Visited a supplier of rotor-head and linkage sets, which sells to builders of small unmanned helicopters. They want a miniature digital servo to ship inside those sets: it takes a pulse command and holds a short output shaft at the commanded angle. Volume is 3,000 a year.

It drops, lead first, into an existing frame opening of 23.4 x 12.4 mm and is held by two M2 screws 29 mm apart. There is 21 mm of depth under the frame, and 35 mm overall including the output. Their horns have a 5 mm, 20-tooth spline and an M2 centre screw. Mass is 20 g, since three or four fly on each machine.

Supply is 5.0 to 8.4 V, at most 24 W. At 8.4 V they need 0.61 N m at stall and 60 degrees in 0.04 s; at 6 V, 0.45 N m, enough to pull 3 kg on a 15 mm horn. At full stall the pushrod also loads the top of the output sideways with 41 N. Gusts last, so it must hold 0.13 N m with no time limit. Travel is 90 degrees each way, and it must not run on more than 10 degrees past that if the electronics fail.

It flies in rain and wet grass. The lead must be at least 150 mm long with the universal three-way servo plug. It should look at home among black parts with bright-cut details.

The price aim is 60 euros ex works, with no more than 8,000 euros of new tooling before the first delivery.

For whoever picks this up: we are a general precision firm with sheet-metal work, moulding, grinding, turning, milling and gear hobbing from module 0.3 upwards. Regular suppliers do castings, sintered parts, heat treatment, coatings, rubber, springs, electronics and small motors.

---

**What 12 millimetres of width leaves**

The opening sets everything. I take a body of 23 x 12 mm, which leaves 0.2 mm a side. With walls of about 1 mm, the largest motor is 10 mm across.

A brushed coreless motor of 10 x 14 mm gives about 6 mN m at 2.8 A and 37,000 rpm unloaded at 8.4 V. Four meshes at 92 % each pass on 72 %. Stall torque then needs a ratio of at least 0.61 / (0.006 x 0.72) = 141. Speed allows at most 222,000 / 1,500 = 148, both in degrees per second. The window is narrow, and I settle on 27/7 x 28/8 x 28/8 x 31/10 = 146.5.

Three meshes would save a gear and lose less, so 131 to 1 would do, but that is still 5.1 to 1 in each. At module 0.3, the finest hob we have, an 8-tooth pinion needs a 41-tooth wheel: 12.3 mm on its pitch circle, wider than the body. Seven teeth would leave under 0.5 mm of wall. Finer hobbing is beyond our shop, and the last mesh has no strength to give away. So it is four.

**Folding the train back on itself**

With every gear on its own shaft in a row, the motor would stand 6.15 + 5.4 + 5.4 + 5.1 = 22 mm from the output. I fold the train over two fixed pins instead. The first and third gears share the centre pin, and the second runs on an outer pin almost above the motor. Laying the motor down is no help: the drive must then turn a corner, which takes a crown or bevel gear that our spur-gear hobs cannot cut.

The outer pin now wants to stand where the motor pinion is. A small turret on the gear deck bridges the pinion and carries the pin, and the second wheel is a hat that covers the turret. A flat on the turret lets the first wheel drop past and reach the pinion.

At stall the output wheel takes 0.61 / 0.00465 = 131 N at its pitch circle. The estimated flank stress is 2,330 MPa, against about 2,400 MPa for case-hardened steel at rest. Aluminium flanks would still see about 1,350 MPa, since stress falls only with the root of stiffness, and they would dent. So the gears are 16MnCr5, hardened. The exceptions are at the motor, where the tooth force is only 6 / 1.05 = 5.7 N: a brass pinion drives a thin 7075 wheel, which spares a thin disc the hardening. The last two meshes use a 25 degree pressure angle.

Each of the three gears on the pins is a wheel pressed on its pinion's own teeth, turned down at one end. A one-piece gear would leave the hob no run-out beside the wheel. These wheels are hobbed on their broached holes, and the pinions, with the motor's, on their round bores.

The centre pin is 1.4 mm. The 131 N near the middle of its 6.4 mm span, and 47 N from the third wheel near the top, bend it to about 900 MPa. A 1 mm pin would see about 2,500 MPa. Hardened, ground bearing steel suits both pins.

**A shaft that stays straight, stops and keeps water out**

The output runs in two ball bearings 9.8 mm apart, 5 x 9 x 2.5 above and 3 x 7 x 2 below. The tooth load is 131 / cos 25 = 145 N. With 41 N on the spline's top, and each bearing in its own worst direction of pull, the upper one takes 75 + 64 = 139 N and the lower 70 + 23 = 93 N, against static ratings of 169 and 112 N. Bronze bushes are cheaper, but at a friction of 0.1 they would eat about 0.04 N m, more than the motor has spare.

A solid dog under the output wheel meets lugs on the deck at 95 degrees. At stall that is 161 N on about 0.5 x 1.4 mm, or 230 MPa, below the yield of 6061-T6 but not by much.

A potentiometer of 210 degrees sits under the shaft and covers the 190 degrees between the stops. A contactless sensor would wear less but costs more. A flat on the shaft lets it go on one way only.

Each case joint has a stepped lip with a 0.5 mm cord squeezed to 0.4 mm. A ring above the upper bearing has the same squeeze, and a silicone grommet grips the lead. The four M1.4 screws pass outside the seals into blind threads, so they need none of their own.

**Three shells from the block**

Moulded plastic would trap the motor's heat, and moulds for three shells would overrun the tooling limit, as would aluminium die casting. Zinc shells would weigh about 21 g by themselves. At 3,000 a year I mill 6061 and anodise it black. The pin holes are held to 0.03 mm in position and the motor's bore to 0.05 mm. Five shallow grooves, cut after anodising, stay bright and add some cooling area. They break into the screw holes, which are outside the seals anyway.

The ears are 1.3 mm thick. The 41 N acts 12.7 mm above the frame, which asks 520 / 6 / 2 = 43 N of each M2 screw and bends an ear to about 40 MPa.

The board lies in the bottom cover on 0.1 mm adhesive film, which insulates it and passes its heat to the shell. The controller limits the motor to 2.8 A. In a long stall it must cut back to 0.7 A, which isn't in the model yet: about 20 W heats the winding's 0.6 g by some 90 degrees a second, and the delay has to be worked out from that. The lead leaves low in the end wall under the output, its grommet flush so that the case passes the frame. Nothing flexes with the output.

**Putting it together**

Pins and lower bearing go into the middle case, then the motor is bonded in from below. The first gear, shims and second gear drop in from above. The third gear and output overlap each other, so they go down together, already in mesh. The top cover follows with its bearing and ring, then the sensor from below. The five inner wires are 20 to 25 mm long, so they can be soldered with the base lying beside the case. Four screws close it. The same screws open it for service, but a dead motor or a worn sensor means a new middle case, as both are bonded.

**Against the brief**

- Opening and screws: met, 23 x 12 mm with holes 29 mm apart.
- Depth and height: met, 18.8 and 31.5 mm.
- Mass: missed. I estimate 21 g before the lead's cable: shells 8.5, motor 5.1, output gear 3, other gears 1.4, the rest 3. The cable makes it 22 g. Magnesium shells would save 2.8 g, but 230 MPa would crush their lugs, so I ask the buyer whether the machines can carry 22 g a servo.
- Supply and power: not shown yet. 8.4 x 2.8 = 23.5 W, with the controller's 10 mA, leaves under 2 % for the current limit's error, which has to be worked out.
- Stall torque: to be tested. I expect 0.63 N m at 8.4 V and 0.48 N m at 6 V, which covers the 3 kg pull, if the train reaches 72 % and the winding is cold. The faster winding has to be worked out warm.
- Speed: missed from rest. The unloaded motor gives 1,515 degrees per second, 1 % over, which leaves 0.4 ms for a run-up that costs about 5 ms (0.6 g of winding at 4 mm radius). It needs a faster winding, worked out with the train's drag, and a limit on the supply's current beside a higher one on the motor's.
- Side load: met, within both bearing ratings at stall between the stops.
- Holding 0.13 N m: to be tested. 0.7 A gives about 0.16 N m with 1.3 W in the winding; its temperature decides. The faster winding needs more current for that, at the same heat.
- Travel: met, 90 degrees each way. Run-on: to be tested, since failed electronics can drive it into the stops, at 95 degrees, at full speed. The lugs hold the stall torque, but the lower bearing then takes about 150 N, over its static rating. If the current limit fails too, the faster winding, some 13 % up to win back the 5 ms, draws about 3.8 A and gives 0.76 N m: about 290 MPa, just past the lugs' yield, and about 2,550 and 2,600 MPa on the last two meshes, past their 2,400. So the lugs need steel inserts, the lower bearing a higher rating and the last two meshes wider teeth. Then the full-speed impact is to be tested with that winding and no limit, and must end within the 5 degrees left.
- Horn, plug and lead: met, with the given spline and M2 thread, and 185 mm of lead.
- Rain: to be tested.
- Looks: met, black with bright grooves.
- Price and tooling: not costed, so neither limit is shown to be kept until suppliers' prices are in. Milled shells and the potentiometer serve them; the 25 degree hob, the broaches for the toothed holes and the spline, and the grommet's mould count as tooling.

Some weak spots stay open. The last mesh has only an estimated 3 % in hand on its flanks at stall, one more reason for wider teeth. The output rocks by an estimated 0.9 degrees, the price of backlash that keeps coarse, unground gears free; I ask the buyer whether the rotor heads can take it. Wear of the aluminium first wheel needs a life test. There is no holding brake. A shorted bridge could start a fire, so the red core feeds the board through a slow 3 A fuse; its rating has to be tested, as it must pass every 2.8 A stall in flight. It can't be relied on to open if failed electronics leave the motor switched on, which draws 8.4 / 2.8 = 3.0 A, or 3.8 A with the faster winding. Whether the motor then burns out without a fire has to be tested too; if it doesn't, it needs a thermal fuse.

The model that follows doesn't have the faster motor with its new current limits yet, nor the cut-back in a long stall, nor the changes to lugs, lower bearing and last two meshes. That holds up its release, and so do the tests, the costing and the buyer's answers on mass and rock.

design.py (build123d, millimetres) builds the pieces and their assembly, and ends with product, the parts list, where each made piece names the folder of its shop programs. Its other words: bodies: what moves as one, the first standing still; joins: how the copies of a body hold; joints: a tree, each at 0 in the pose drawn; stops: copies that meet at the end of a range; couples: gears, screws, belts and cables; cables: drawn only; order: each copy with the way it comes from, and how far; show: about six seconds of the product at work; in_place: wound, tied or threaded where it sits; yearly: how many are made in a year; spec: the ratings, loads, sizes and flows of such a product; drives: what moves each axis; tools: tool points with their payload; tolerances: datums, sizes and fits that matter, by piece. Part 1 of 2:

FILE: design.py
"""20 g digital micro servo: coreless motor, four spur meshes and two ball bearings in a milled aluminium case."""

from collections import namedtuple
from math import acos, cos, hypot, pi, radians, sin, sqrt, tan

from build123d import *


# ---- Case, outside. Shells and output gear are drawn at their heights above the base.
LENGTH, WIDTH, CORNER_R = 23, 12, 0.9
EDGE = 0.1  # edge break
Z_LOW_SEAM, Z_TOP_SEAM, Z_SHOULDER, Z_PAD, Z_STEP, Z_BOSS, Z_SPLINE_TOP = 4.3, 18.8, 25.9, 26.5, 27.6, 28.5, 31.5
OUTPUT_X = 6
STEP_D, BOSS_D = 10.4, 9.3
PAD_END_X, PAD_R = -10.9, 4.5
EAR_SPAN, EAR_T, EAR_R = 32.8, 1.3, 1.2
EAR_HOLE_D, EAR_HOLE_PITCH = 2.4, 29  # for M2 screws in a 23.4 x 12.4 frame opening
GROOVES, GROOVE_W, GROOVE_PITCH, Z_GROOVE = 5, 1.2, 2.3, 6.8
GROOVE_SIDE_DEPTH, GROOVE_END_DEPTH, GROOVE_R = 0.4, 0.6, 3
NOTCH_W, NOTCH_H = 2.4, 1.4

# ---- Case screws, M1.4
SCREW_INSET, SCREW_D, SCREW_PITCH, SCREW_L, SCREW_HOLE_D = 1.2, 1.4, 0.3, 20, 1.55
HEAD_D, HEAD_H = 2.3, 0.9
SCREW_TAP_DEPTH, SCREW_DRILL_DEPTH = 3.4, 4.4
SCREW_DRILL_D = SCREW_D - SCREW_PITCH
SCREW_GRID = (LENGTH - 2 * SCREW_INSET, WIDTH - 2 * SCREW_INSET)
SCREWS = [(sx * SCREW_GRID[0] / 2, sy * SCREW_GRID[1] / 2) for sx, sy in ((1, 1), (-1, 1), (-1, -1), (1, -1))]

# ---- Both case joints: a two-step lip in a rebate; its foot locates, its upper step carries the seal
REBATE_L, REBATE_W, REBATE_CUT, REBATE_R, REBATE_DEPTH = 22, 10.9, 3, 2.6, 1.05
FOOT_PLAY, FOOT_H = 0.02, 0.35
LIP_INSET, LIP_H, TRAY_INSET = 0.4, 1, 0.95
CORD, LEAD_IN = 0.5, 0.15  # seal cord, squeezed 20 % in every gland; chamfer that leads the rebate over it

# ---- Gear train: 27/7 x 28/8 x 28/8 x 31/10 = 146.5 : 1, greased
# From the first pinion on, all teeth are case-hardened to 60 HRC, which bears 2400 MPa on its flanks at rest and 1500 MPa for good.
# Worst flank and root stress at stall: second mesh 1940 and 370 MPa, third 2280 and 450, last 2330 and 580. At the steady torque the flanks see half of that.
MODULE = 0.3
PINION_BACKLASH, WHEEL_BACKLASH = 0.006, 0.024  # off the teeth; with the play on the pins, the output rocks 0.9 degrees
Gear = namedtuple("Gear", "teeth shift addendum pressure_angle backlash", defaults=(1, 20, PINION_BACKLASH))
MOTOR_PINION, FIRST_WHEEL = Gear(7, 0.55, 0.8), Gear(27, -0.55, backlash=WHEEL_BACKLASH)
HAT_PINION, HAT_WHEEL = Gear(8, 0.6, 0.8), Gear(28, -0.6, 1.05, backlash=WHEEL_BACKLASH)
CROWN_PINION, THIRD_WHEEL = Gear(8, 0.45, 0.85, 25), Gear(28, -0.45, 1.05, 25, WHEEL_BACKLASH)
LAST_PINION, OUTPUT_WHEEL = Gear(10, 0.35, 0.95, 25), Gear(31, -0.35, 1.05, 25, WHEEL_BACKLASH)


def centres(pinion, wheel):
    return MODULE * (pinion.teeth + wheel.teeth) / 2


def tip_d(gear):
    return MODULE * (gear.teeth + 2 * gear.addendum + 2 * gear.shift)


def root_d(gear):
    return MODULE * (gear.teeth - 2.5 + 2 * gear.shift)


CENTRE_X = OUTPUT_X - centres(LAST_PINION, OUTPUT_WHEEL)
OUTER_X = CENTRE_X - centres(CROWN_PINION, THIRD_WHEEL)
MOTOR_X = CENTRE_X - centres(MOTOR_PINION, FIRST_WHEEL)
Pin = namedtuple("Pin", "x d length")
CENTRE_PIN, OUTER_PIN = Pin(CENTRE_X, 1.4, 9.2), Pin(OUTER_X, 1, 6.4)  # at stall the centre one takes 190 N, and bears on its seats with 55 MPa
PIN_GRIP, PIN_PLAY = 0.01, 0.005  # the centre pin is pressed into the deck; the three other seats are push fits
AXIS_ZONE, MOTOR_ZONE = 0.03, 0.05  # position of the holes that set the gears' centres, and of the motor's bore
GEAR_PLAY, END_PLAY = 0.02, 0.1  # pinions on their pins before the wheels are pressed on, and along them
SHIM_D, SHIM_PLAY, CENTRE_SHIM_T, OUTER_SHIM_T = 2, 0.05, 0.2, 0.1
FIRST_STUB_D, SECOND_STUB_D, THIRD_STUB_D, STUB_GRIP = 2.6, 2.6, 3.2, 0.01  # turned-down teeth, pressed into the wheel
GEAR_CHAMFER, TOOTH_CHAMFER, ROOT_FILLET = 0.08, 0.12, 0.12  # lead-ins of stubs and of pinions' teeth; height of the round root

# ---- Heights in the gear room; gears that overlap in plan stay 0.15 apart with all end play taken up
Z_DECK, Z_TURRET, Z_CEILING, Z_PIN_TOP = 18.05, 21.05, 24.55, 26.2
THRUST_D, THRUST_H = 2.6, 0.1  # boss on the deck, on which the first gear runs
Z_FIRST = Z_DECK + THRUST_H
FIRST_FACE, FIRST_PINION_L = 0.6, 1.6
Z_HAT, HAT_FACE, HAT_H, HAT_D, HAT_BORE, HAT_DEPTH = 19, 0.7, 3.55, 6, 5.2, 2.25
Z_SECOND = Z_TURRET + OUTER_SHIM_T
SECOND_PINION_L, SECOND_STUB_L = Z_CEILING - END_PLAY - Z_SECOND, Z_HAT + HAT_H - Z_SECOND
Z_THIRD = Z_FIRST + FIRST_PINION_L + CENTRE_SHIM_T
THIRD_PINION_L, THIRD_STUB_L, THIRD_FACE = Z_CEILING - END_PLAY - Z_THIRD, 1.65, 1.5
Z_OUTPUT, OUTPUT_FACE = 20, 2.6
GEAR_ROOM_W = 9.9
TURRET_D, TURRET_FLAT = 4.5, 1.05  # the first wheel drops past the flat on to its pin
PINION_ROOM_D, Z_PINION_ROOM = 3.1, 19.35

# ---- Output shaft
SPLINE_TEETH, SPLINE_D, SPLINE_ROOT_D, SPLINE_CREST, SPLINE_VALLEY = 20, 4.95, 4.35, 0.12, 0.06  # 5 mm 20-tooth servo spline with 90 degree V gaps
SPLINE_CHAMFER = 0.35
Z_SPLINE_FOOT, RUN_OUT_D, RUN_OUT_W = 28.4, 4.2, 0.4  # groove in which the broach ends
HORN_THREAD, HORN_DRILL_D, HORN_TAP_DEPTH, HORN_DRILL_DEPTH, HORN_SINK_D = 2, 1.6, 4, 5, 2.2  # M2 horn screw
SHAFT_HOLE_D = 5.2  # clear of the shaft, which runs in the bearings alone
Bearing = namedtuple("Bearing", "bore outside width")
UPPER, LOWER = Bearing(5, 9, 2.5), Bearing(3, 7, 2)
UPPER_SEAT_D, LOWER_SEAT_D = UPPER.outside - 0.01, LOWER.outside - 0.01  # N7
LOWER_WAY_D = LOWER.outside + EDGE
Z_UPPER, Z_LOWER = 24.8, 15.25
COLLAR_D, COLLAR_H, NECK_D, HUB_D = 5.6, 0.2, 3.2, 3.6
Z_COLLAR = Z_UPPER - 0.05  # end float, so that the case screws never clamp the balls
RELIEF_D, RELIEF_H, GLAND_D, GLAND_H = 8.1, 0.1, 5.8, 0.6
Z_SHAFT_END, TAIL_D, TAIL_FLAT, Z_TAIL, Z_FLAT = 13, 2.5, 0.75, 15.05, 14.7  # 2.5 mm D-shaft, 2 over its flat, which fits the sensor one way only
TRAVEL, OVERRUN = 90, 5  # each way, as far as it can be programmed (900 to 2100 us gives 60), and from there to the lugs
DOG_W, DOG_R, DOG_FILLET, Z_DOG = 1.6, 4.1, 1.6, 18.4  # solid stop under the output wheel
DOG_ROOM_D, DECK_R = 8.45, 0.55
LUG_Y, LUG_INNER_X, LUG_OUTER_X = 3.45, 3.2, 2

# ---- Motor and sensor
MOTOR_D, CAN_L, CAP_D, CAP_L, Z_MOTOR = 10, 11.2, 8.6, 2.8, 16.6
MOTOR_BORE, MOTOR_SHAFT_D, MOTOR_SHAFT_L = 10.03, 1, 2.35
MOTOR_PINION_L, MOTOR_PINION_BORE = 1.9, MOTOR_SHAFT_D - 0.01  # pressed until the flat ram meets the shaft's end
ANVIL_D = 1.2  # hole in the brush cap, through which a pin backs the shaft while the pinion is pressed on
SLEEVE_D, SLEEVE_Y, SLEEVE_END, SLEEVE_DROP = 1.2, 2.6, 4.2, 1.2  # the insulated leads are potted into the cap's side, so no terminal is bare
POT_W, POT_R, POT_H, Z_POT = 8, 2.2, 2.6, 14.5
POT_PLAY, POT_PILOT_D, POT_PILOT_H = 0.1, 5, 0.2  # it centres itself on the shaft, and is then bonded
POT_HUB_D, POT_JAW_L, POT_SLIT, POT_PINCH = 3.5, 1.8, 0.4, 0.04  # the slit acetal hub springs on the shaft's flat
POT_TAB_Y, POT_TAB_PITCH, POT_TAB_H = -3.2, 1.1, 1.2
ROOM_X, ROOM_L, ROOM_W, ROOM_R, Z_ROOM = 5.3, 9.8, 9.8, 3.2, 13.2

# ---- Board and lead
FLOOR_T = 0.5
BOARD_L, BOARD_W, BOARD_CUT, BOARD_T = 18.7, 8.5, 2.15, 0.8  # 0.2 or more clear of the tray all round
FILM_L, FILM_W, FILM_CUT, FILM_R, FILM_T = 19, 8.8, 2.15, 0.5, 0.1  # adhesive on both faces; it lies under the whole board, and passes the bridge's heat to the case
LEAD_D, LEAD_PITCH, Z_LEAD, LEAD_PAD_X = 1.1, 1.15, 2, 7.85
FUSE_L, FUSE_W, FUSE_H, FUSE_X = 3.2, 1.6, 1, 5.5  # size 1206, behind the red core's pad
MOTOR_WIRE_D, MOTOR_PAD_X, MOTOR_PAD_Y = 0.7, 3.4, 3.3
POT_WIRE_D, POT_PADS = 0.5, [(OUTPUT_X + k * POT_TAB_PITCH, POT_TAB_Y) for k in (-1, 0, 1)]
PORT_L, PORT_H = 4.8, 2.2  # grommet's opening in the end wall
PORT_WALL = LENGTH / 2 - (REBATE_L / 2 - TRAY_INSET)
GROMMET_SQUEEZE, BARB_RIM, BARB_T = 0.1, 0.3, 0.5
FLANGE_RIM, FLANGE_T = 0.45, 0.5  # sunk flush with the end wall, so that the case passes the frame opening
CORE_SQUEEZE, LEAD_WEB = 0.05, 0.4  # with the port, the grommet's wall is squeezed 20 %
ANCHOR_L, ANCHOR_W, ANCHOR_H = 1.4, 4.8, 1.7
PLUG_L, PLUG_W, PLUG_T, PLUG_PITCH = 14, 7.8, 2.6, 2.54  # universal servo plug

UP = (Align.CENTER, Align.CENTER, Align.MIN)
DOWN = (Align.CENTER, Align.CENTER, Align.MAX)
END_WALL = Plane.YZ.shift_origin((0, 0, Z_LEAD)).offset(LENGTH / 2)


# ---- Outlines


def level(z):
    return Plane.XY.offset(z)


def clipped_corners(length, width, cut):
    x, y = length / 2, width / 2
    return [(x, y - cut), (x - cut, y), (cut - x, y), (-x, y - cut), (-x, cut - y), (cut - x, -y), (x - cut, -y), (x, cut - y)]


def joint_outline(inset=0):
    """The rebate of a case joint, which passes inside the four screws, or a line inset from it."""
    with BuildSketch() as outline:
        Polygon(*clipped_corners(REBATE_L - 2 * inset, REBATE_W - 2 * inset, REBATE_CUT - inset * (2 - sqrt(2))), align=None)
        fillet(outline.vertices(), REBATE_R - inset)
    return outline.sketch


def body_outline():
    with BuildSketch() as outline:
        RectangleRounded(LENGTH, WIDTH, CORNER_R)
    return outline.sketch


def ear_outline():
    with BuildSketch() as outline:
        RectangleRounded(EAR_SPAN, WIDTH, EAR_R)
    return outline.sketch


def pad_outline():
    """The raised pad, which runs out of the boss's lower step."""
    with BuildSketch() as outline:
        with Locations((PAD_END_X, 0)):
            Rectangle(OUTPUT_X - PAD_END_X, STEP_D, align=(Align.MIN, Align.CENTER))
        fillet(outline.vertices().group_by(Axis.X)[0], PAD_R)
        with Locations((OUTPUT_X, 0)):
            Circle(STEP_D / 2)
    return outline.sketch


def gear_room_outline():
    with BuildSketch() as outline:
        SlotCenterPoint(((MOTOR_X + OUTPUT_X) / 2, 0), (OUTPUT_X, 0), GEAR_ROOM_W)
    return outline.sketch


def groove_outline():
    with BuildSketch() as outline:
        RectangleRounded(LENGTH - 2 * GROOVE_END_DEPTH, WIDTH - 2 * GROOVE_SIDE_DEPTH, GROOVE_R)
    return outline.sketch


def room_outline():
    with BuildSketch() as outline:
        with Locations((ROOM_X, 0)):
            RectangleRounded(ROOM_L, ROOM_W, ROOM_R)
    return outline.sketch


def pot_pocket_outline():
    with BuildSketch() as outline:
        with Locations((OUTPUT_X, 0)):
            RectangleRounded(POT_W + 2 * POT_PLAY, POT_W + 2 * POT_PLAY, POT_R)
    return outline.sketch


def deck_outline():
    """The tray in which the fast gears lie: widened for the dog's sweep, and with a lug on each side that ends it."""
    stop = radians(TRAVEL + OVERRUN)
    face = [(OUTPUT_X + (y * cos(stop) - DOG_W / 2) / sin(stop), y) for y in (LUG_Y, WIDTH / 2)]
    wall_y = REBATE_W / 2 - TRAY_INSET
    with BuildSketch() as outline:
        add(joint_outline(TRAY_INSET))
        with Locations((OUTPUT_X, 0)):
            Circle(DOG_ROOM_D / 2)
        for side in (1, -1):
            lug = [*face, (LUG_OUTER_X, WIDTH / 2), (LUG_OUTER_X, wall_y), (LUG_INNER_X, LUG_Y)]
            Polygon(*[(x, side * y) for x, y in lug][::side], align=None, mode=Mode.SUBTRACT)
        fillet([v for v in outline.vertices() if abs(abs(v.Y) - wall_y) < 0.001 and 0 < v.X < OUTPUT_X], DECK_R)
    return outline.sketch


def dog_outline():
    """The hub under the output wheel, with the stop that stands out from it."""
    with BuildSketch() as outline:
        Rectangle(DOG_R + 1, DOG_W, align=(Align.MIN, Align.CENTER))
        Circle(DOG_R, mode=Mode.INTERSECT)
        Circle(HUB_D / 2)
        fillet([v for v in outline.vertices() if 0 < v.X < HUB_D / 2 and abs(v.Y) > EDGE], DOG_FILLET)
    return outline.sketch


def spline_corners():
    """Valley, crest, crest and valley of each tooth, the first on +x."""
    step, tip, root = 2 * pi / SPLINE_TEETH, SPLINE_D / 2, SPLINE_ROOT_D / 2
    crest, foot = SPLINE_CREST / 2 / tip, step / 2 - SPLINE_VALLEY / 2 / root
    return [polar(r, k * step + angle) for k in range(SPLINE_TEETH) for r, angle in ((root, -foot), (tip, -crest), (tip, crest), (root, foot))]


def port_outline(rim=0):
    with BuildSketch() as outline:
        SlotOverall(PORT_L + 2 * rim, PORT_H + 2 * rim)
    return outline.sketch


def lead_way_outline():
    """Three lobes that grip the cores of the flat lead and fill the valleys between them."""
    with BuildSketch() as outline:
        with GridLocations(LEAD_PITCH, 0, 3, 1):
            Circle(LEAD_D / 2 - CORE_SQUEEZE)
        Rectangle(2 * LEAD_PITCH, LEAD_WEB)
    return outline.sketch


def turret_outline():
    with BuildSketch() as outline:
        with Locations((OUTER_X, 0)):
            Circle(TURRET_D / 2)
        with Locations((OUTER_X + TURRET_FLAT, 0)):
            Rectangle(TURRET_D, TURRET_D, align=(Align.MIN, Align.CENTER), mode=Mode.SUBTRACT)
    return outline.sketch


def notch_outlines():
    """Four seats for the screw heads, open to both sides of their corner."""
    with BuildSketch() as outline:
        with GridLocations(LENGTH, WIDTH, 2, 2):
            RectangleRounded(2 * NOTCH_W, 2 * NOTCH_W, NOTCH_W - SCREW_INSET)
    return outline.sketch


def pin_foot(pin):
    return Z_PIN_TOP - END_PLAY - pin.length


def polar(r, angle):
    return (r * cos(angle), r * sin(angle))


def half_tooth(gear, r):
    """Half the angle that an involute tooth spans at radius r."""
    pressure, pitch_r = radians(gear.pressure_angle), MODULE * gear.teeth / 2
    roll = acos(min(1, base_r(gear) / r))
    thickness = MODULE * (pi / 2 + 2 * gear.shift * tan(pressure)) - gear.backlash
    return thickness / (2 * pitch_r) + tan(pressure) - pressure - tan(roll) + roll


def base_r(gear):
    return MODULE * gear.teeth / 2 * cos(radians(gear.pressure_angle))


def flank_foot(gear):
    """The radius at which the round root ends and the involute begins."""
    return max(base_r(gear), root_d(gear) / 2 + ROOT_FILLET)


def teeth_outline(gear, outside=None):
    """All teeth of a spur gear, the first on +x; each flank is two arcs through five points of its involute."""
    tip, step, base = (outside or tip_d(gear)) / 2, 2 * pi / gear.teeth, base_r(gear)
    first, last = (sqrt(r * r - base * base) for r in (flank_foot(gear), tip))
    radii = [hypot(base, first + (last - first) * share) for share in (0, 0.3, 0.55, 0.8, 1)]
    flanks = [[[polar(r, k * step + side * half_tooth(gear, r)) for r in radii] for side in (-1, 1)] for k in range(gear.teeth)]
    with BuildSketch() as outline:
        with BuildLine():
            for k, (left, right) in enumerate(flanks):
                for flank in (left, right):
                    ThreePointArc(*flank[:3])
                    ThreePointArc(*flank[2:])
                ThreePointArc(left[-1], polar(tip, k * step), right[-1])
                ThreePointArc(right[0], polar(root_d(gear) / 2, (k + 0.5) * step), flanks[(k + 1) % gear.teeth][0][0])
        make_face()
    return outline.sketch


def serration(pinion, stub_d):
    """Corners of the broached hole for a pinion's stub teeth: tight on their turned tips, line to line on their flanks, clear of their round roots."""
    root, tip, step = flank_foot(pinion), (stub_d - STUB_GRIP) / 2, 2 * pi / pinion.teeth
    flank = (root, (root + tip) / 2)
    tooth = [*[(r, -1) for r in flank], *[(tip, side) for side in (-1, -0.5, 0, 0.5, 1)], *[(r, 1) for r in reversed(flank)]]
    return [polar(r, k * step + side * half_tooth(pinion, r)) for k in range(pinion.teeth) for r, side in tooth]


def face_at(part, z):
    """The largest level face at height z."""
    return part.faces().filter_by(Plane.XY).filter_by_position(Axis.Z, z - 0.001, z + 0.001).sort_by(SortBy.AREA)[-1]


def rim_at(part, z):
    return face_at(part, z).outer_wire().edges()


def mouth_at(part, z):
    return face_at(part, z).inner_wires().sort_by(SortBy.LENGTH)[-1].edges()


# ---- Case


def make_top_cover():
    with BuildPart() as cover:
        extrude(level(Z_TOP_SEAM) * ear_outline(), EAR_T)
        chamfer(rim_at(cover, Z_TOP_SEAM) + rim_at(cover, Z_TOP_SEAM + EAR_T), EDGE)
        extrude(level(Z_TOP_SEAM + EAR_T / 2) * body_outline(), Z_SHOULDER - Z_TOP_SEAM - EAR_T / 2)
        chamfer(rim_at(cover, Z_SHOULDER), EDGE)
        extrude(level(Z_TOP_SEAM) * joint_outline(), REBATE_DEPTH, mode=Mode.SUBTRACT)  # rebate
        chamfer(mouth_at(cover, Z_TOP_SEAM), LEAD_IN)
        extrude(level(Z_SHOULDER) * pad_outline(), Z_PAD - Z_SHOULDER)
        chamfer(rim_at(cover, Z_PAD), EDGE)
        with Locations((OUTPUT_X, 0, Z_SHOULDER)):
            Cylinder(STEP_D / 2, Z_STEP - Z_SHOULDER, align=UP)
            Cylinder(BOSS_D / 2, Z_BOSS - Z_SHOULDER, align=UP)
        chamfer(rim_at(cover, Z_BOSS) + rim_at(cover, Z_STEP), EDGE)
        with Locations((0, 0, Z_TOP_SEAM + EAR_T)), GridLocations(EAR_HOLE_PITCH, 0, 2, 1):
            CounterSinkHole(EAR_HOLE_D / 2, EAR_HOLE_D / 2 + EDGE, EAR_T, 90)
        # Gear room
        extrude(level(Z_TOP_SEAM) * gear_room_outline(), Z_CEILING - Z_TOP_SEAM, mode=Mode.SUBTRACT)
        # Bearing seat with lead-in, relief for the inner ring, and the shaft ring's gland
        with Locations((OUTPUT_X, 0, Z_CEILING)):
            Cone(UPPER_SEAT_D / 2 + 2 * EDGE, UPPER_SEAT_D / 2, 2 * EDGE, align=UP, mode=Mode.SUBTRACT)
            seat = Z_UPPER + UPPER.width - Z_CEILING
            for d, depth in ((UPPER_SEAT_D, seat), (RELIEF_D, seat + RELIEF_H), (GLAND_D, seat + GLAND_H), (SHAFT_HOLE_D, Z_BOSS - Z_CEILING)):
                Cylinder(d / 2, depth, align=UP, mode=Mode.SUBTRACT)
        # Blind holes for the gear pins and the case screws
        for pin in (CENTRE_PIN, OUTER_PIN):
            with Locations((pin.x, 0, Z_CEILING)):
                Cylinder((pin.d + PIN_PLAY) / 2, Z_PIN_TOP - Z_CEILING, align=UP, mode=Mode.SUBTRACT)
                Cone((pin.d + EDGE) / 2, pin.d / 2, EDGE / 2, align=UP, mode=Mode.SUBTRACT)
        with Locations([(x, y, Z_TOP_SEAM) for x, y in SCREWS]):
            Cylinder(SCREW_D / 2, SCREW_TAP_DEPTH, align=UP, mode=Mode.SUBTRACT)
            Cylinder(SCREW_DRILL_D / 2, SCREW_DRILL_DEPTH, align=UP, mode=Mode.SUBTRACT)
    return cover.part


def make_middle_case():
    with BuildPart() as case:
        extrude(level(Z_LOW_SEAM) * body_outline(), Z_TOP_SEAM - Z_LOW_SEAM)
        chamfer(rim_at(case, Z_LOW_SEAM) + rim_at(case, Z_TOP_SEAM), EDGE)
        with BuildSketch([level(Z_GROOVE + k * GROOVE_PITCH) for k in range(GROOVES)]):
            Rectangle(LENGTH + 1, WIDTH + 1)
            add(groove_outline(), mode=Mode.SUBTRACT)
        extrude(amount=GROOVE_W, mode=Mode.SUBTRACT)
        with Locations([(x, y, Z_LOW_SEAM) for x, y in SCREWS]):
            Cylinder(SCREW_HOLE_D / 2, Z_TOP_SEAM - Z_LOW_SEAM, align=UP, mode=Mode.SUBTRACT)
        # Lip round the gear deck with its stop lugs, the first gear's boss, and the turret that bridges the motor pinion
        extrude(level(Z_TOP_SEAM) * joint_outline(FOOT_PLAY), FOOT_H)
        extrude(level(Z_TOP_SEAM) * joint_outline(LIP_INSET), LIP_H)
        extrude(level(Z_DECK) * deck_outline(), Z_TOP_SEAM + LIP_H - Z_DECK, mode=Mode.SUBTRACT)
        extrude(level(Z_DECK) * turret_outline(), Z_TURRET - Z_DECK)
        with Locations((CENTRE_X, 0, Z_DECK)):
            Cylinder(THRUST_D / 2, THRUST_H, align=UP)
        for pin, play in ((CENTRE_PIN, -PIN_GRIP), (OUTER_PIN, PIN_PLAY)):
            with Locations((pin.x, 0, pin_foot(pin))):
                Cylinder((pin.d + play) / 2, pin.length, align=UP, mode=Mode.SUBTRACT)
        # Lower bearing's seat, sunk under a wider way in, over the sensor's pilot hole
        with Locations((OUTPUT_X, 0, Z_DECK)):
            for d, z in ((LOWER_WAY_D, Z_LOWER + LOWER.width + EDGE), (LOWER_SEAT_D, Z_LOWER), (POT_PILOT_D, Z_POT)):
                Cylinder(d / 2, Z_DECK - z, align=DOWN, mode=Mode.SUBTRACT)
        with Locations((OUTPUT_X, 0, Z_LOWER + LOWER.width)):
            Cone(LOWER_SEAT_D / 2, LOWER_WAY_D / 2, EDGE, align=UP, mode=Mode.SUBTRACT)
        # From below: rebate, motor bore, wire room and the sensor's pocket
        extrude(level(Z_LOW_SEAM) * joint_outline(), REBATE_DEPTH, mode=Mode.SUBTRACT)
        chamfer(mouth_at(case, Z_LOW_SEAM), LEAD_IN)
        with Locations((MOTOR_X, 0, Z_LOW_SEAM + REBATE_DEPTH)):
            Cylinder(MOTOR_BORE / 2, Z_MOTOR - Z_LOW_SEAM - REBATE_DEPTH, align=UP, mode=Mode.SUBTRACT)
            Cone(MOTOR_BORE / 2 + EDGE, MOTOR_BORE / 2, EDGE, align=UP, mode=Mode.SUBTRACT)
            Cylinder(PINION_ROOM_D / 2, Z_PINION_ROOM - Z_LOW_SEAM - REBATE_DEPTH, align=UP, mode=Mode.SUBTRACT)
        extrude(level(Z_LOW_SEAM) * room_outline(), Z_ROOM - Z_LOW_SEAM, mode=Mode.SUBTRACT)
        extrude(level(Z_ROOM) * pot_pocket_outline(), Z_POT - Z_ROOM, mode=Mode.SUBTRACT)
    return case.part


def make_bottom_cover():
    with BuildPart() as cover:
        extrude(body_outline(), Z_LOW_SEAM)
        chamfer(rim_at(cover, 0) + rim_at(cover, Z_LOW_SEAM), EDGE)
        extrude(notch_outlines(), NOTCH_H, mode=Mode.SUBTRACT)
        with Locations(SCREWS):
            Cylinder(SCREW_HOLE_D / 2, Z_LOW_SEAM, align=UP, mode=Mode.SUBTRACT)
        # Lip, tray, and the lead's port with the recess for the grommet's flange
        extrude(level(Z_LOW_SEAM) * joint_outline(FOOT_PLAY), FOOT_H)
        extrude(level(Z_LOW_SEAM) * joint_outline(LIP_INSET), LIP_H)
        extrude(level(FLOOR_T) * joint_outline(TRAY_INSET), Z_LOW_SEAM + LIP_H, mode=Mode.SUBTRACT)
        extrude(END_WALL * port_outline(), -2 * PORT_WALL, mode=Mode.SUBTRACT)
        extrude(END_WALL * port_outline(FLANGE_RIM), -FLANGE_T, mode=Mode.SUBTRACT)
    return cover.part


# ---- Gears


def output_profile():
    """Half section of the output gear's blank, (radius, height), from the spline's face down to the sensor end."""
    spline, run_out, land, collar, neck, rim, hub, stub, tail = (d / 2 for d in (SPLINE_D, RUN_OUT_D, UPPER.bore, COLLAR_D, NECK_D, tip_d(OUTPUT_WHEEL), HUB_D, LOWER.bore, TAIL_D))
    z_land, z_wheel, z_stub = Z_SPLINE_FOOT - RUN_OUT_W, Z_OUTPUT + OUTPUT_FACE, Z_LOWER + LOWER.width
    return [(spline - SPLINE_CHAMFER, Z_SPLINE_TOP), (spline, Z_SPLINE_TOP - SPLINE_CHAMFER), (spline, Z_SPLINE_FOOT), (run_out, Z_SPLINE_FOOT), (run_out, z_land),
            (land - EDGE, z_land), (land, z_land - EDGE), (land, Z_COLLAR), (collar, Z_COLLAR), (collar, Z_COLLAR - COLLAR_H), (neck, Z_COLLAR - COLLAR_H),
            (neck, z_wheel), (rim, z_wheel), (rim, Z_OUTPUT), (hub, Z_OUTPUT), (hub, z_stub), (stub, z_stub), (stub, Z_TAIL + 2 * EDGE), (stub - 2 * EDGE, Z_TAIL),
            (tail, Z_TAIL), (tail, Z_SHAFT_END + 3 * EDGE), (tail - 3 * EDGE, Z_SHAFT_END)]


def tooth_gaps(gear):
    """What the hob takes out of a blank."""
    teeth = teeth_outline(gear, tip_d(gear) + EDGE / 2)
    with BuildSketch() as gaps:
        Circle(tip_d(gear))
        add(teeth, mode=Mode.SUBTRACT)
    return gaps.sketch


def make_output_gear():
    with BuildPart() as gear:
        with BuildSketch(Plane.XZ):
            Polygon(*reversed([(0, Z_SPLINE_TOP), *output_profile(), (0, Z_SHAFT_END)]), align=None)
        revolve(axis=Axis.Z)
        extrude(level(Z_OUTPUT) * tooth_gaps(OUTPUT_WHEEL), OUTPUT_FACE, mode=Mode.SUBTRACT)
        with BuildSketch(level(Z_SPLINE_FOOT)):
            Circle(SPLINE_D)
            Polygon(*spline_corners(), align=None, mode=Mode.SUBTRACT)
        extrude(amount=Z_SPLINE_TOP - Z_SPLINE_FOOT, mode=Mode.SUBTRACT)
        with Locations((0, 0, Z_SPLINE_TOP)):
            CounterSinkHole(HORN_THREAD / 2, HORN_SINK_D / 2, HORN_TAP_DEPTH, 90)
            Hole(HORN_DRILL_D / 2, HORN_DRILL_DEPTH)
        # Stop dog, and the flat that turns the sensor
        extrude(level(Z_DOG) * dog_outline(), Z_OUTPUT - Z_DOG)
        with Locations((-TAIL_FLAT, 0, Z_SHAFT_END)):
            Box(TAIL_D, TAIL_D, Z_FLAT - Z_SHAFT_END, align=(Align.MAX, Align.CENTER, Align.MIN), mode=Mode.SUBTRACT)
    return gear.part


def toothed_end(gear, length):
    """The end of a pinion's half section, chamfered so that its wheel slides into mesh."""
    return [(tip_d(gear) / 2, length - TOOTH_CHAMFER), (tip_d(gear) / 2 - TOOTH_CHAMFER, length)]


def pinion_profile(gear, length, stub_d, stub_l):
    """Half section of a pinion's blank, (radius, height), from the stub's end at z = 0."""
    return [(stub_d / 2 - GEAR_CHAMFER, 0), (stub_d / 2, GEAR_CHAMFER), (stub_d / 2, stub_l), (tip_d(gear) / 2, stub_l), *toothed_end(gear, length)]


def pinion(gear, length, stub_d, stub_l, bore):
    with BuildPart() as part:
        with BuildSketch(Plane.XZ):
            Polygon((bore / 2, 0), *pinion_profile(gear, length, stub_d, stub_l), (bore / 2, length), align=None)
        revolve(axis=Axis.Z)
        extrude(tooth_gaps(gear), length, mode=Mode.SUBTRACT)
    return part.part


FIRST_PINION = (HAT_PINION, FIRST_PINION_L, FIRST_STUB_D, FIRST_FACE, CENTRE_PIN.d + GEAR_PLAY)
SECOND_PINION = (CROWN_PINION, SECOND_PINION_L, SECOND_STUB_D, SECOND_STUB_L, OUTER_PIN.d + GEAR_PLAY)
THIRD_PINION = (LAST_PINION, THIRD_PINION_L, THIRD_STUB_D, THIRD_STUB_L, CENTRE_PIN.d + GEAR_PLAY)


def make_first_pinion():
    return pinion(*FIRST_PINION)


def make_second_pinion():
    return pinion(*SECOND_PINION)


def make_third_pinion():
    return pinion(*THIRD_PINION)


def make_motor_pinion():
    with BuildPart() as part:
        with BuildSketch(Plane.XZ):
            Polygon((0, 0), (tip_d(MOTOR_PINION) / 2, 0), *toothed_end(MOTOR_PINION, MOTOR_PINION_L), (0, MOTOR_PINION_L), align=None)
        revolve(axis=Axis.Z)
        extrude(tooth_gaps(MOTOR_PINION), MOTOR_PINION_L, mode=Mode.SUBTRACT)
        Hole(MOTOR_PINION_BORE / 2)
    return part.part


def flat_wheel(gear, face, hole):
    with BuildPart() as wheel:
        extrude(teeth_outline(gear), face)
        with BuildSketch():
            Polygon(*hole, align=None)
        extrude(amount=face, mode=Mode.SUBTRACT)
    return wheel.part


def make_first_wheel():
    return flat_wheel(FIRST_WHEEL, FIRST_FACE, serration(HAT_PINION, FIRST_STUB_D))


def make_third_wheel():
    return flat_wheel(THIRD_WHEEL, THIRD_FACE, serration(LAST_PINION, THIRD_STUB_D))


def make_hat_wheel():  # second wheel, whose crown covers the turret
    with BuildPart() as wheel:
        extrude(teeth_outline(HAT_WHEEL), HAT_FACE)
        Cylinder(HAT_D / 2, HAT_H, align=UP)
        chamfer(rim_at(wheel, HAT_H), 2 * EDGE)
        Cylinder(HAT_BORE / 2, HAT_DEPTH, align=UP, mode=Mode.SUBTRACT)
        with BuildSketch():
            Polygon(*serration(CROWN_PINION, SECOND_STUB_D), align=None)
        extrude(amount=HAT_H, mode=Mode.SUBTRACT)
    return wheel.part


def dowel(d, length):
    with BuildPart() as pin:
        Cylinder(d / 2, length, align=UP)
        chamfer(pin.edges().filter_by(GeomType.CIRCLE), EDGE)
    return pin.part


def make_centre_pin():
    return dowel(CENTRE_PIN.d, CENTRE_PIN.length)


def make_outer_pin():
    return dowel(OUTER_PIN.d, OUTER_PIN.length)


# ---- Board, film and lead exit


def make_control_board():
    with BuildPart() as board:
        with BuildSketch():
            Polygon(*clipped_corners(BOARD_L, BOARD_W, BOARD_CUT), align=None)
        extrude(amount=BOARD_T)
    return board.part


def make_insulator():
    with BuildPart() as film:
        with BuildSketch() as outline:
            Polygon(*clipped_corners(FILM_L, FILM_W, FILM_CUT), align=None)
            fillet(outline.vertices(), FILM_R)
        extrude(amount=FILM_T)
    return film.part


def make_grommet():  # the lead runs along z; z = 0 is the case's outer face
    with BuildPart() as grommet:
        extrude(port_outline(GROMMET_SQUEEZE), -PORT_WALL)
        extrude(port_outline(FLANGE_RIM), -FLANGE_T)
        extrude(level(-PORT_WALL) * port_outline(BARB_RIM), -BARB_T)
        chamfer(rim_at(grommet, -PORT_WALL - BARB_T), BARB_RIM)
        extrude(lead_way_outline(), -PORT_WALL - BARB_T, mode=Mode.SUBTRACT)
    return grommet.part


def make_lead_anchor():  # bead over the lead's ends, which takes a pull off their pads and bears on the grommet
    with BuildPart() as bead:
        Box(ANCHOR_L, ANCHOR_W, ANCHOR_H, align=(Align.MAX, Align.CENTER, Align.MIN))
        fillet(bead.edges().filter_by(Axis.X).group_by(Axis.Z)[-1], ANCHOR_H / 2)
        with BuildSketch(Plane.YZ):
            with Locations((0, Z_LEAD - Z_BOARD_TOP + LEAD_D / 2)):
                RectangleRounded(2 * LEAD_PITCH + LEAD_D, 2 * LEAD_D, LEAD_D / 2, align=(Align.CENTER, Align.MAX))
        extrude(amount=-ANCHOR_L, mode=Mode.SUBTRACT)
    return bead.part


# ---- Bought parts


def tube(outside, bore, length):
    with BuildPart() as part:
        Cylinder(outside / 2, length, align=UP)
        Hole(bore / 2)
    return part.part


def make_centre_shim():
    return tube(SHIM_D, CENTRE_PIN.d + SHIM_PLAY, CENTRE_SHIM_T)


def make_outer_shim():
    return tube(SHIM_D, OUTER_PIN.d + SHIM_PLAY, OUTER_SHIM_T)


RING_T, BALL_SETBACK = 0.4, 0.2


def inner_ring(bearing):
    return tube(bearing.bore + 2 * RING_T, bearing.bore, bearing.width)


def outer_ring(bearing):
    with BuildPart() as ring:
        Cylinder(bearing.outside / 2, bearing.width, align=UP)
        Hole(bearing.outside / 2 - RING_T)
        with BuildSketch(level(BALL_SETBACK)):
            Circle(bearing.outside / 2 - RING_T)
            Circle(bearing.bore / 2 + RING_T + 0.02, mode=Mode.SUBTRACT)
        extrude(amount=bearing.width - 2 * BALL_SETBACK)
    return ring.part


def make_upper_inner_ring():
    return inner_ring(UPPER)


def make_upper_outer_ring():
    return outer_ring(UPPER)


def make_lower_inner_ring():
    return inner_ring(LOWER)


def make_lower_outer_ring():
    return outer_ring(LOWER)


def make_motor_stator():  # can, fixed magnet and brush cap; z = 0 is the front face
    with BuildPart() as motor:
        Cylinder(MOTOR_D / 2, CAN_L, align=DOWN)
        chamfer(rim_at(motor, 0), 3 * EDGE)
        Cylinder(CAP_D / 2, CAN_L + CAP_L, align=DOWN)
        with BuildSketch(Plane.YZ):
            with Locations((0, -CAN_L - SLEEVE_DROP)), GridLocations(2 * SLEEVE_Y, 0, 2, 1):
                Circle(SLEEVE_D / 2)
        extrude(amount=SLEEVE_END)
        with BuildSketch(Plane.XZ):  # air gap round the magnet, commutator room and shaft bore
            Polygon((0, 0), (0, -13.4), (1.2, -13.4), (1.2, -11.4), (3.9, -11.4), (3.9, -10.9), (4.4, -10.9), (4.4, -0.5), (3.5, -0.5), (3.5, -10.35), (0.53, -10.35), (0.53, 0), align=None)
        revolve(axis=Axis.Z, mode=Mode.SUBTRACT)
        with Locations((0, 0, -CAN_L - CAP_L)):
            Cylinder(ANVIL_D / 2, CAP_L, align=UP, mode=Mode.SUBTRACT)
    return motor.part


def make_motor_rotor():  # shaft, commutator and ironless cup winding
    with BuildPart() as rotor:
        with BuildSketch(Plane.XZ):
            Polygon((0, MOTOR_SHAFT_L), (0, -13.35), (0.8, -13.35), (0.8, -11.2), (3.7, -11.2), (3.7, -10.7), (4.2, -10.7), (4.2, -0.7), (3.7, -0.7), (3.7, -10.4),
                    (MOTOR_SHAFT_D / 2, -10.4), (MOTOR_SHAFT_D / 2, MOTOR_SHAFT_L), align=None)
        revolve(axis=Axis.Z)
    return rotor.part


def make_pot_body():  # z = 0 is the mounting face
    with BuildPart() as pot:
        with BuildSketch():
            RectangleRounded(POT_W, POT_W, POT_R)
        extrude(amount=-POT_H)
        Cylinder(POT_PILOT_D / 2 - POT_PLAY, POT_PILOT_H, align=UP)
        with BuildSketch(Plane.XZ):  # room for the hub's jaws, its journal and the wiper
            Polygon((0, POT_PILOT_H), (0, -2.33), (3.2, -2.33), (3.2, -1.77), (1.78, -1.77), (1.78, -1.3), (1.9, -1.3), (1.9, POT_PILOT_H), align=None)
        revolve(axis=Axis.Z, mode=Mode.SUBTRACT)
        with Locations((0, POT_TAB_Y, -POT_H)), GridLocations(POT_TAB_PITCH, 0, 3, 1):
            Box(0.7, 0.3, POT_TAB_H, align=DOWN)
    return pot.part


def make_pot_shaft():  # wiper disc and hollow shaft, with a lead-in to its D-hole
    with BuildPart() as shaft:
        with Locations((0, 0, -2.3)):
            Cylinder(3, 0.5, align=UP)
            Cylinder(POT_HUB_D / 2, 2.3, align=UP)
        with BuildSketch():
            Circle(TAIL_D / 2)
            with Locations((POT_PINCH - TAIL_FLAT, 0)):
                Rectangle(TAIL_D, TAIL_D, align=(Align.MAX, Align.CENTER), mode=Mode.SUBTRACT)
        extrude(amount=-POT_JAW_L, mode=Mode.SUBTRACT)
        chamfer(mouth_at(shaft, 0), 2 * EDGE)
        Box(POT_SLIT, POT_HUB_D, POT_JAW_L, align=DOWN, mode=Mode.SUBTRACT)
    return shaft.part


def make_fuse():
    with BuildPart() as fuse:
        Box(FUSE_L, FUSE_W, FUSE_H, align=UP)
    return fuse.part


def make_case_screw():
    with BuildPart() as screw:
        Cylinder(HEAD_D / 2, HEAD_H, align=UP)
        fillet(rim_at(screw, HEAD_H), HEAD_H / 2)
        Cylinder(SCREW_D / 2, SCREW_L, align=DOWN)
        chamfer(rim_at(screw, -SCREW_L), SCREW_PITCH / 2)
        with BuildSketch(level(HEAD_H)):  # cross recess
            Rectangle(SCREW_D, 0.35)
            Rectangle(0.35, SCREW_D)
        extrude(amount=-0.6, mode=Mode.SUBTRACT)
    return screw.part


def make_case_seal():  # a round ring, drawn as it lies on its lip
    path = joint_outline(LIP_INSET / 2).wire()
    with BuildPart() as seal:
        with BuildSketch(Plane(path @ 0, z_dir=path % 0)):
            Circle(CORD / 2)
        sweep(path=path)
    return seal.part


def make_shaft_ring():
    with BuildPart() as ring:
        Torus((UPPER.bore + CORD) / 2, CORD / 2)
    return ring.part


def make_plug():  # the lead enters at x = 0; the bevelled edges key it in the receiver
    with BuildPart() as plug:
        Box(PLUG_L, PLUG_W, PLUG_T, align=(Align.MIN, Align.CENTER, Align.MIN))
        chamfer(plug.edges().filter_by(Axis.X).group_by(Axis.Z)[0], 0.7)
        with BuildSketch(Plane.YZ.offset(PLUG_L)):
            with Locations((0, PLUG_T / 2)), GridLocations(PLUG_PITCH, 0, 3, 1):
                Rectangle(1, 1)
        extrude(amount=-6, mode=Mode.SUBTRACT)
        with Locations((PLUG_L / 2, 0, PLUG_T)), GridLocations(0, PLUG_PITCH, 1, 3):  # windows of the contacts' latches
            Box(3, 1.5, 0.4, align=DOWN, mode=Mode.SUBTRACT)
    return plug.part


# ---- Places


def meshed(wheel_turn, toward, pinion, wheel):
    """The turn at which a pinion, lying in direction `toward` from its wheel, is in mesh."""
    return (toward + 180 + 180 / pinion.teeth - (wheel_turn - toward) * wheel.teeth / pinion.teeth) % (360 / pinion.teeth)


THIRD_TURN = meshed(0, 180, LAST_PINION, OUTPUT_WHEEL)
SECOND_TURN = meshed(THIRD_TURN, 180, CROWN_PINION, THIRD_WHEEL)
FIRST_TURN = meshed(SECOND_TURN, 0, HAT_PINION, HAT_WHEEL)
MOTOR_TURN = meshed(FIRST_TURN, 180, MOTOR_PINION, FIRST_WHEEL)
Z_THIRD_WHEEL = Z_THIRD + THIRD_PINION_L - THIRD_STUB_L
Z_BOARD = FLOOR_T + FILM_T
Z_BOARD_TOP = Z_BOARD + BOARD_T
SEAL_RISE = (FOOT_H + REBATE_DEPTH) / 2

# ---- Wiring
COIL_R, COIL_TURNS, COIL_RISE, COIL_Y = 8.2, 3, 1.3, 16
LEAD_BEND_R, LEAD_BEND_X = 4.8, LENGTH / 2
COIL_X = LEAD_BEND_X + LEAD_BEND_R - COIL_R
PLUG_AT = (COIL_X + COIL_R, COIL_Y + 15, 0)
LOOP_R, Z_LOOP = 2.6, 7.5  # the inner wires are 20 to 25 mm long, so that they are soldered with the base lying beside the case
RISER_X, RISER_R, ARCH_STEP = 1.6, 2.2, 1


def way(point, direction):
    return ["case", [round(v, 3) for v in point], [round(v, 4) for v in Vector(direction).normalized()]]


def lead_core(k):
    """One core of the flat lead, k = 1, 0 or -1: from its pad through the grommet, round the coil and down to the plug."""
    side, r = k * LEAD_PITCH, COIL_R - k * LEAD_PITCH
    points = [way((x, side, Z_LEAD), (1, 0, 0)) for x in (LEAD_PAD_X, LEAD_BEND_X)] + [way((COIL_X + r, LEAD_BEND_R, Z_LEAD), (0, 1, 0))]
    for eighth in range(8 * COIL_TURNS + 1):
        x, y = polar(r, eighth * pi / 4)
        points.append(way((COIL_X + x, COIL_Y + y, Z_LEAD + COIL_RISE * eighth / 8), (-y, x, COIL_RISE / (2 * pi))))
    clear_of_coil = (COIL_X + r, COIL_Y + 0.7 * COIL_R, Z_LEAD + COIL_RISE * COIL_TURNS)
    return points + [way(point, (0, 1, 0)) for point in (clear_of_coil, (PLUG_AT[0] - k * PLUG_PITCH, PLUG_AT[1], PLUG_T / 2))]


def motor_wire(side):
    """From its sleeve on the brush cap, up and across the wire room in an arch, and down to the pad on the other side."""
    y, z, z_arch = side * SLEEVE_Y, Z_MOTOR - CAN_L - SLEEVE_DROP, Z_LOOP + side * ARCH_STEP / 2
    span = (MOTOR_PAD_X - RISER_X, -side * MOTOR_PAD_Y - y, 0)
    return [*[way((x, y, z), (1, 0, 0)) for x in (MOTOR_X + SLEEVE_END, RISER_X - RISER_R)],
            *[way((RISER_X, y, height), (0, 0, 1)) for height in (z + RISER_R, z_arch)],
            way((RISER_X + span[0] / 2, y + span[1] / 2, z_arch + hypot(*span) / 2), span),
            *[way((MOTOR_PAD_X, -side * MOTOR_PAD_Y, height), (0, 0, -1)) for height in (z_arch, Z_BOARD_TOP)]]


def pot_wire(pad):
    """From a tab under the sensor, once round a loop that ends half a pitch aside, and down to its pad."""
    (x, y), aside = pad, POT_TAB_PITCH / 2
    points = [way((x, y, Z_POT - POT_H - POT_TAB_H), (0, 0, -1))]
    for quarter in range(5):
        u, v = polar(LOOP_R, quarter * pi / 2)
        points.append(way((x + aside * quarter / 4, y + LOOP_R - u, Z_LOOP - v), (0, v, -u)))
    return points + [way(point, (0, 0, -1)) for point in ((x + aside, y, Z_LOOP - LOOP_R), (x, y, Z_BOARD_TOP))]

if __name__ == "__main__":
    screw, seal = make_case_screw(), make_case_seal()
    assembly = Compound(children=[
        Location((0, 0, 0)) * make_middle_case(),  # Middle case-1
        Location((0, 0, 0)) * make_top_cover(),  # Top cover-1
        Location((0, 0, 0)) * make_bottom_cover(),  # Bottom cover-1
        *[Location((x, y, NOTCH_H), (180, 0, 0)) * screw for x, y in SCREWS],  # Case screw
        *[Location((0, 0, z + SEAL_RISE)) * seal for z in (Z_TOP_SEAM, Z_LOW_SEAM)],  # Case seal
        Location((OUTPUT_X, 0, 0)) * make_output_gear(),  # Output gear-1
        Location((OUTPUT_X, 0, Z_UPPER)) * make_upper_inner_ring(),  # Upper bearing inner ring-1
        Location((OUTPUT_X, 0, Z_UPPER)) * make_upper_outer_ring(),  # Upper bearing outer ring-1
        Location((OUTPUT_X, 0, Z_LOWER)) * make_lower_inner_ring(),  # Lower bearing inner ring-1
        Location((OUTPUT_X, 0, Z_LOWER)) * make_lower_outer_ring(),  # Lower bearing outer ring-1
        Location((OUTPUT_X, 0, Z_UPPER + UPPER.width + GLAND_H - CORD / 2)) * make_shaft_ring(),  # Shaft ring-1
        Location((CENTRE_X, 0, pin_foot(CENTRE_PIN))) * make_centre_pin(),  # Centre pin-1
        Location((OUTER_X, 0, pin_foot(OUTER_PIN))) * make_outer_pin(),  # Outer pin-1
        Location((CENTRE_X, 0, Z_THIRD - CENTRE_SHIM_T)) * make_centre_shim(),  # Centre shim-1
        Location((OUTER_X, 0, Z_TURRET)) * make_outer_shim(),  # Outer shim-1
        Location((CENTRE_X, 0, Z_FIRST), FIRST_TURN) * make_first_wheel(),  # First wheel-1
        Location((CENTRE_X, 0, Z_FIRST), FIRST_TURN) * make_first_pinion(),  # First pinion-1
        Location((OUTER_X, 0, Z_HAT), SECOND_TURN) * make_hat_wheel(),  # Hat wheel-1
        Location((OUTER_X, 0, Z_SECOND), SECOND_TURN) * make_second_pinion(),  # Second pinion-1
        Location((CENTRE_X, 0, Z_THIRD_WHEEL), THIRD_TURN) * make_third_wheel(),  # Third wheel-1
        Location((CENTRE_X, 0, Z_THIRD + THIRD_PINION_L), (180, 0, -THIRD_TURN)) * make_third_pinion(),  # Third pinion-1
        Location((MOTOR_X, 0, Z_MOTOR)) * make_motor_stator(),  # Motor stator-1
        Location((MOTOR_X, 0, Z_MOTOR)) * make_motor_rotor(),  # Motor rotor-1
        Location((MOTOR_X, 0, Z_MOTOR + MOTOR_SHAFT_L - MOTOR_PINION_L), MOTOR_TURN) * make_motor_pinion(),  # Motor pinion-1
        Location((OUTPUT_X, 0, Z_POT)) * make_pot_body(),  # Pot body-1
        Location((OUTPUT_X, 0, Z_POT)) * make_pot_shaft(),  # Pot shaft-1
        Location((0, 0, Z_BOARD)) * make_control_board(),  # Control board-1
        Location((0, 0, FLOOR_T)) * make_insulator(),  # Insulator-1
        Location((FUSE_X, 0, Z_BOARD_TOP)) * make_fuse(),  # Fuse-1
        Location(END_WALL) * make_grommet(),  # Grommet-1
        Location((LENGTH / 2 - PORT_WALL - BARB_T, 0, Z_BOARD_TOP)) * make_lead_anchor(),  # Lead anchor-1
        Location(PLUG_AT, 90) * make_plug(),  # Plug-1
    ])

MOTOR = "coreless DC motor 10 x 14 with two insulated leads, 8.4 V, 37000 rpm, 3.2 A and 6.9 mNm at stall"
POT = "potentiometer 5 kOhm, 8 mm square, 210 degrees, hollow shaft for a 2.5 mm D-shaft"
UPPER_BEARING, LOWER_BEARING = "open ball bearing MR95 5 x 9 x 2.5", "open ball bearing 618/3 3 x 7 x 2"
GEAR_STEEL = "case-hardening steel 16MnCr5"
ABOVE, BELOW = [0, 0, 1], [0, 0, -1]
STALL_TORQUE = 0.61  # N m at 8.4 V; 41 N on a 15 mm horn
JOINT_FACE, IN_HOLE = [0, (WIDTH + REBATE_W) / 4, Z_TOP_SEAM], 0.6  # where the shells are gauged


def shaft(name, body, x, z):
    return {"name": name, "type": "hinge", "on": "case", "moves": body, "at": [x, 0, z], "axis": ABOVE}


def mesh(follows, drive, pinion, wheel, between):
    return {"follows": follows, "drive": drive, "ratio": -wheel.teeth / pinion.teeth, "between": between}


def held(x, z, d, zone=AXIS_ZONE):
    return {"at": [x, 0, z], "d": d, "position": zone}


product = {
    "name": "Digital coreless micro servo, 20 g, in a milled aluminium case",
    "yearly": 3000,
    "pieces": {
        "Top cover": {"folder": "top_cover", "material": "aluminium 6061-T6", "finish": "black anodised",
                      "threads": [{"male": False, "d": SCREW_D, "pitch": SCREW_PITCH, "from": [x, y, Z_TOP_SEAM], "to": [x, y, Z_TOP_SEAM + SCREW_TAP_DEPTH]} for x, y in SCREWS]},
        "Middle case": {"folder": "middle_case", "material": "aluminium 6061-T6", "finish": "black anodised", "inside": "aluminium"},
        "Bottom cover": {"folder": "bottom_cover", "material": "aluminium 6061-T6", "finish": "black anodised"},
        "Output gear": {"folder": "output_gear", "material": GEAR_STEEL, "finish": "nickel"},
        "Motor pinion": {"folder": "motor_pinion", "material": "brass C360", "finish": "brass"},
        "First wheel": {"folder": "first_wheel", "material": "aluminium 7075-T6", "finish": "aluminium"},
        "First pinion": {"folder": "first_pinion", "material": GEAR_STEEL, "finish": "steel"},
        "Hat wheel": {"folder": "hat_wheel", "material": GEAR_STEEL, "finish": "steel"},
        "Second pinion": {"folder": "second_pinion", "material": GEAR_STEEL, "finish": "steel"},
        "Third wheel": {"folder": "third_wheel", "material": GEAR_STEEL, "finish": "steel"},
        "Third pinion": {"folder": "third_pinion", "material": GEAR_STEEL, "finish": "steel"},
        "Centre pin": {"folder": "centre_pin", "material": "bearing steel 100Cr6", "finish": "steel"},
        "Outer pin": {"folder": "outer_pin", "material": "bearing steel 100Cr6", "finish": "steel"},
        "Control board": {"folder": "control_board", "material": "FR4", "finish": "green plastic"},
        "Insulator": {"folder": "insulator", "material": "PET", "finish": "white plastic"},
        "Grommet": {"folder": "grommet", "material": "silicone", "finish": "black rubber"},
        "Case screw": {"bought": "pan head screw M1.4 x 20, cross recess, with locking patch", "material": "steel", "finish": "blackened steel",
                       "threads": [{"male": True, "d": SCREW_D, "pitch": SCREW_PITCH, "from": [0, 0, -SCREW_L + 5], "to": [0, 0, -SCREW_L]}]},
        "Case seal": {"bought": "O-ring 17 x 0.5 NBR", "material": "rubber NBR", "finish": "black rubber"},
        "Shaft ring": {"bought": "ORING 5x0.5", "material": "rubber NBR", "finish": "black rubber"},
        "Centre shim": {"bought": "shim washer 1.4 x 2 x 0.2", "material": "stainless spring steel 301", "finish": "steel"},
        "Outer shim": {"bought": "shim washer 1 x 2 x 0.1", "material": "stainless spring steel 301", "finish": "steel"},
        "Fuse": {"bought": "slow chip fuse 1206, 3 A", "material": "FR4", "finish": "white plastic"},
        "Lead anchor": {"bought": "RTV silicone adhesive, neutral cure, one bead", "material": "silicone", "finish": "white rubber"},
        "Upper bearing inner ring": {"bought": UPPER_BEARING, "material": "bearing steel 100Cr6", "finish": "steel", "grams": 0.15},
        "Upper bearing outer ring": {"bought": UPPER_BEARING, "material": "bearing steel 100Cr6", "finish": "steel", "grams": 0.35},
        "Lower bearing inner ring": {"bought": LOWER_BEARING, "material": "bearing steel 100Cr6", "finish": "steel", "grams": 0.07},
        "Lower bearing outer ring": {"bought": LOWER_BEARING, "material": "bearing steel 100Cr6", "finish": "steel", "grams": 0.23},
        "Motor stator": {"bought": MOTOR, "material": "steel", "finish": "nickel", "grams": 4.3},
        "Motor rotor": {"bought": MOTOR, "material": "copper", "finish": "copper", "grams": 0.8},
        "Pot body": {"bought": POT, "material": "PBT-GF30", "finish": "green plastic", "grams": 0.3},
        "Pot shaft": {"bought": POT, "material": "acetal (POM)", "finish": "white plastic", "grams": 0.05},
        "Plug": {"bought": "universal servo plug, 3 sockets at 2.54 mm, 8.4 V 3 A, crimped on a 185 mm three-core lead", "material": "PA6", "finish": "black plastic", "grams": 0.5},
    },
    "tolerances": {  # every gear centre is held from the centre pin's hole
        "Middle case": {"general": "ISO 2768-mK", "datums": [JOINT_FACE, [CENTRE_X, CENTRE_PIN.d / 2, Z_DECK - IN_HOLE], [OUTPUT_X, LOWER_SEAT_D / 2, Z_LOWER + IN_HOLE]],
                        "features": [held(MOTOR_X, Z_MOTOR - IN_HOLE, MOTOR_BORE, MOTOR_ZONE), held(CENTRE_X, Z_DECK - IN_HOLE, CENTRE_PIN.d - PIN_GRIP),
                                     held(OUTER_X, Z_TURRET - IN_HOLE, OUTER_PIN.d + PIN_PLAY)]},
        "Top cover": {"general": "ISO 2768-mK", "datums": [JOINT_FACE, [CENTRE_X, CENTRE_PIN.d / 2, Z_CEILING + IN_HOLE], [OUTPUT_X, UPPER_SEAT_D / 2, Z_UPPER + IN_HOLE]],
                      "features": [held(pin.x, Z_CEILING + IN_HOLE, pin.d + PIN_PLAY) for pin in (CENTRE_PIN, OUTER_PIN)]},
    },
    "bodies": {
        "case": ["Middle case-1"],
        "output": ["Output gear-1", "Upper bearing inner ring-1", "Lower bearing inner ring-1", "Pot shaft-1"],
        "third gear": ["Third wheel-1", "Third pinion-1"],
        "second gear": ["Hat wheel-1", "Second pinion-1"],
        "first gear": ["First wheel-1", "First pinion-1"],
        "rotor": ["Motor rotor-1", "Motor pinion-1"],
    },
    "joins": [
        ["First wheel-1", "First pinion-1", "press"],
        ["Hat wheel-1", "Second pinion-1", "press"],
        ["Third wheel-1", "Third pinion-1", "press"],
        ["Motor pinion-1", "Motor rotor-1", "press"],
        ["Pot shaft-1", "Output gear-1", "press"],
        ["Centre pin-1", "Middle case-1", "press"],
        # Both inner rings are line-to-line push fits, which the shaft enters by hand
        ["Upper bearing inner ring-1", "Output gear-1", "press"],
        ["Lower bearing inner ring-1", "Output gear-1", "press"],
        ["Upper bearing outer ring-1", "Top cover-1", "press"],
        ["Lower bearing outer ring-1", "Middle case-1", "press"],
        ["Motor stator-1", "Middle case-1", "glue"],
        ["Pot body-1", "Middle case-1", "glue"],
        ["Control board-1", "Insulator-1", "glue"],
        ["Insulator-1", "Bottom cover-1", "glue"],
        ["Fuse-1", "Control board-1", "glue"],  # soldered
        ["Grommet-1", "Bottom cover-1", "snap"],
        ["Lead anchor-1", "Control board-1", "glue"],  # it bonds to the lead as well
    ],
    "joints": [
        {**shaft("output", "output", OUTPUT_X, Z_BOSS), "range": [-TRAVEL, TRAVEL]},
        shaft("third gear", "third gear", CENTRE_X, Z_THIRD_WHEEL),
        shaft("second gear", "second gear", OUTER_X, Z_HAT + HAT_H),
        shaft("first gear", "first gear", CENTRE_X, Z_FIRST + FIRST_FACE),
        shaft("rotor", "rotor", MOTOR_X, Z_MOTOR),
    ],
    "couples": [
        mesh("third gear", "output", LAST_PINION, OUTPUT_WHEEL, ["Third pinion-1", "Output gear-1"]),
        mesh("second gear", "third gear", CROWN_PINION, THIRD_WHEEL, ["Second pinion-1", "Third wheel-1"]),
        mesh("first gear", "second gear", HAT_PINION, HAT_WHEEL, ["First pinion-1", "Hat wheel-1"]),
        mesh("rotor", "first gear", MOTOR_PINION, FIRST_WHEEL, ["Motor pinion-1", "First wheel-1"]),
    ],
    "stops": [{"joint": "output", "at": side * (TRAVEL + OVERRUN), "between": ["Output gear-1", "Middle case-1"]} for side in (-1, 1)],
    # Winding, bridge and lead are 2.8 ohms. The 2.8 A limit gives 6 mNm, and 0.63 N m through a train of 72 %; 6 V gives 0.48 N m. 37000 rpm is 60 degrees in 0.04 s.
    "drives": [{"joint": "output", "by": ["Motor stator-1", "Motor rotor-1"], "rated": 0.45, "peak": STALL_TORQUE, "speed": 1500, "brake": False}],
    "tools": [{"on": "Output gear-1", "at": [OUTPUT_X, 0, Z_SPLINE_TOP], "payload_kg": 3}],  # no weight hangs here: it is the pull of a pushrod on a 15 mm horn at 6 V
    # Rails: 5.0 to 8.4 V from the receiver, 2.8 A at most, by the plug and the red and brown cores (26 AWG) to J1; 3.3 V, 10 mA, from regulator U2.
    # Slow fuse F1, 3 A, lies between the red core's pad and everything else on the board.
    # Command: the orange core to J1 and controller U1. Motor: its two leads to J2 and the bridge Q1 to Q4 (30 V, 12 A), which gate driver U3 switches
    # between drive and brake. U1 reads the current on shunt R2 and ends each pulse at 2.8 A, in reversing too.
    # Potentiometer: 3.3 V, wiper and ground, three wires from J3. There is no holding brake, fan or stop button: cutting the supply stops it.
    "cables": [
        *[{"d": LEAD_D, "finish": f"{colour} plastic", "through": lead_core(k)} for k, colour in ((1, "brown"), (0, "red"), (-1, "orange"))],
        {"d": MOTOR_WIRE_D, "finish": "red plastic", "through": motor_wire(1)},
        {"d": MOTOR_WIRE_D, "finish": "black plastic", "through": motor_wire(-1)},
        *[{"d": POT_WIRE_D, "finish": f"{colour} plastic", "through": pot_wire(pad)} for pad, colour in zip(POT_PADS, ("black", "yellow", "red"))],
    ],
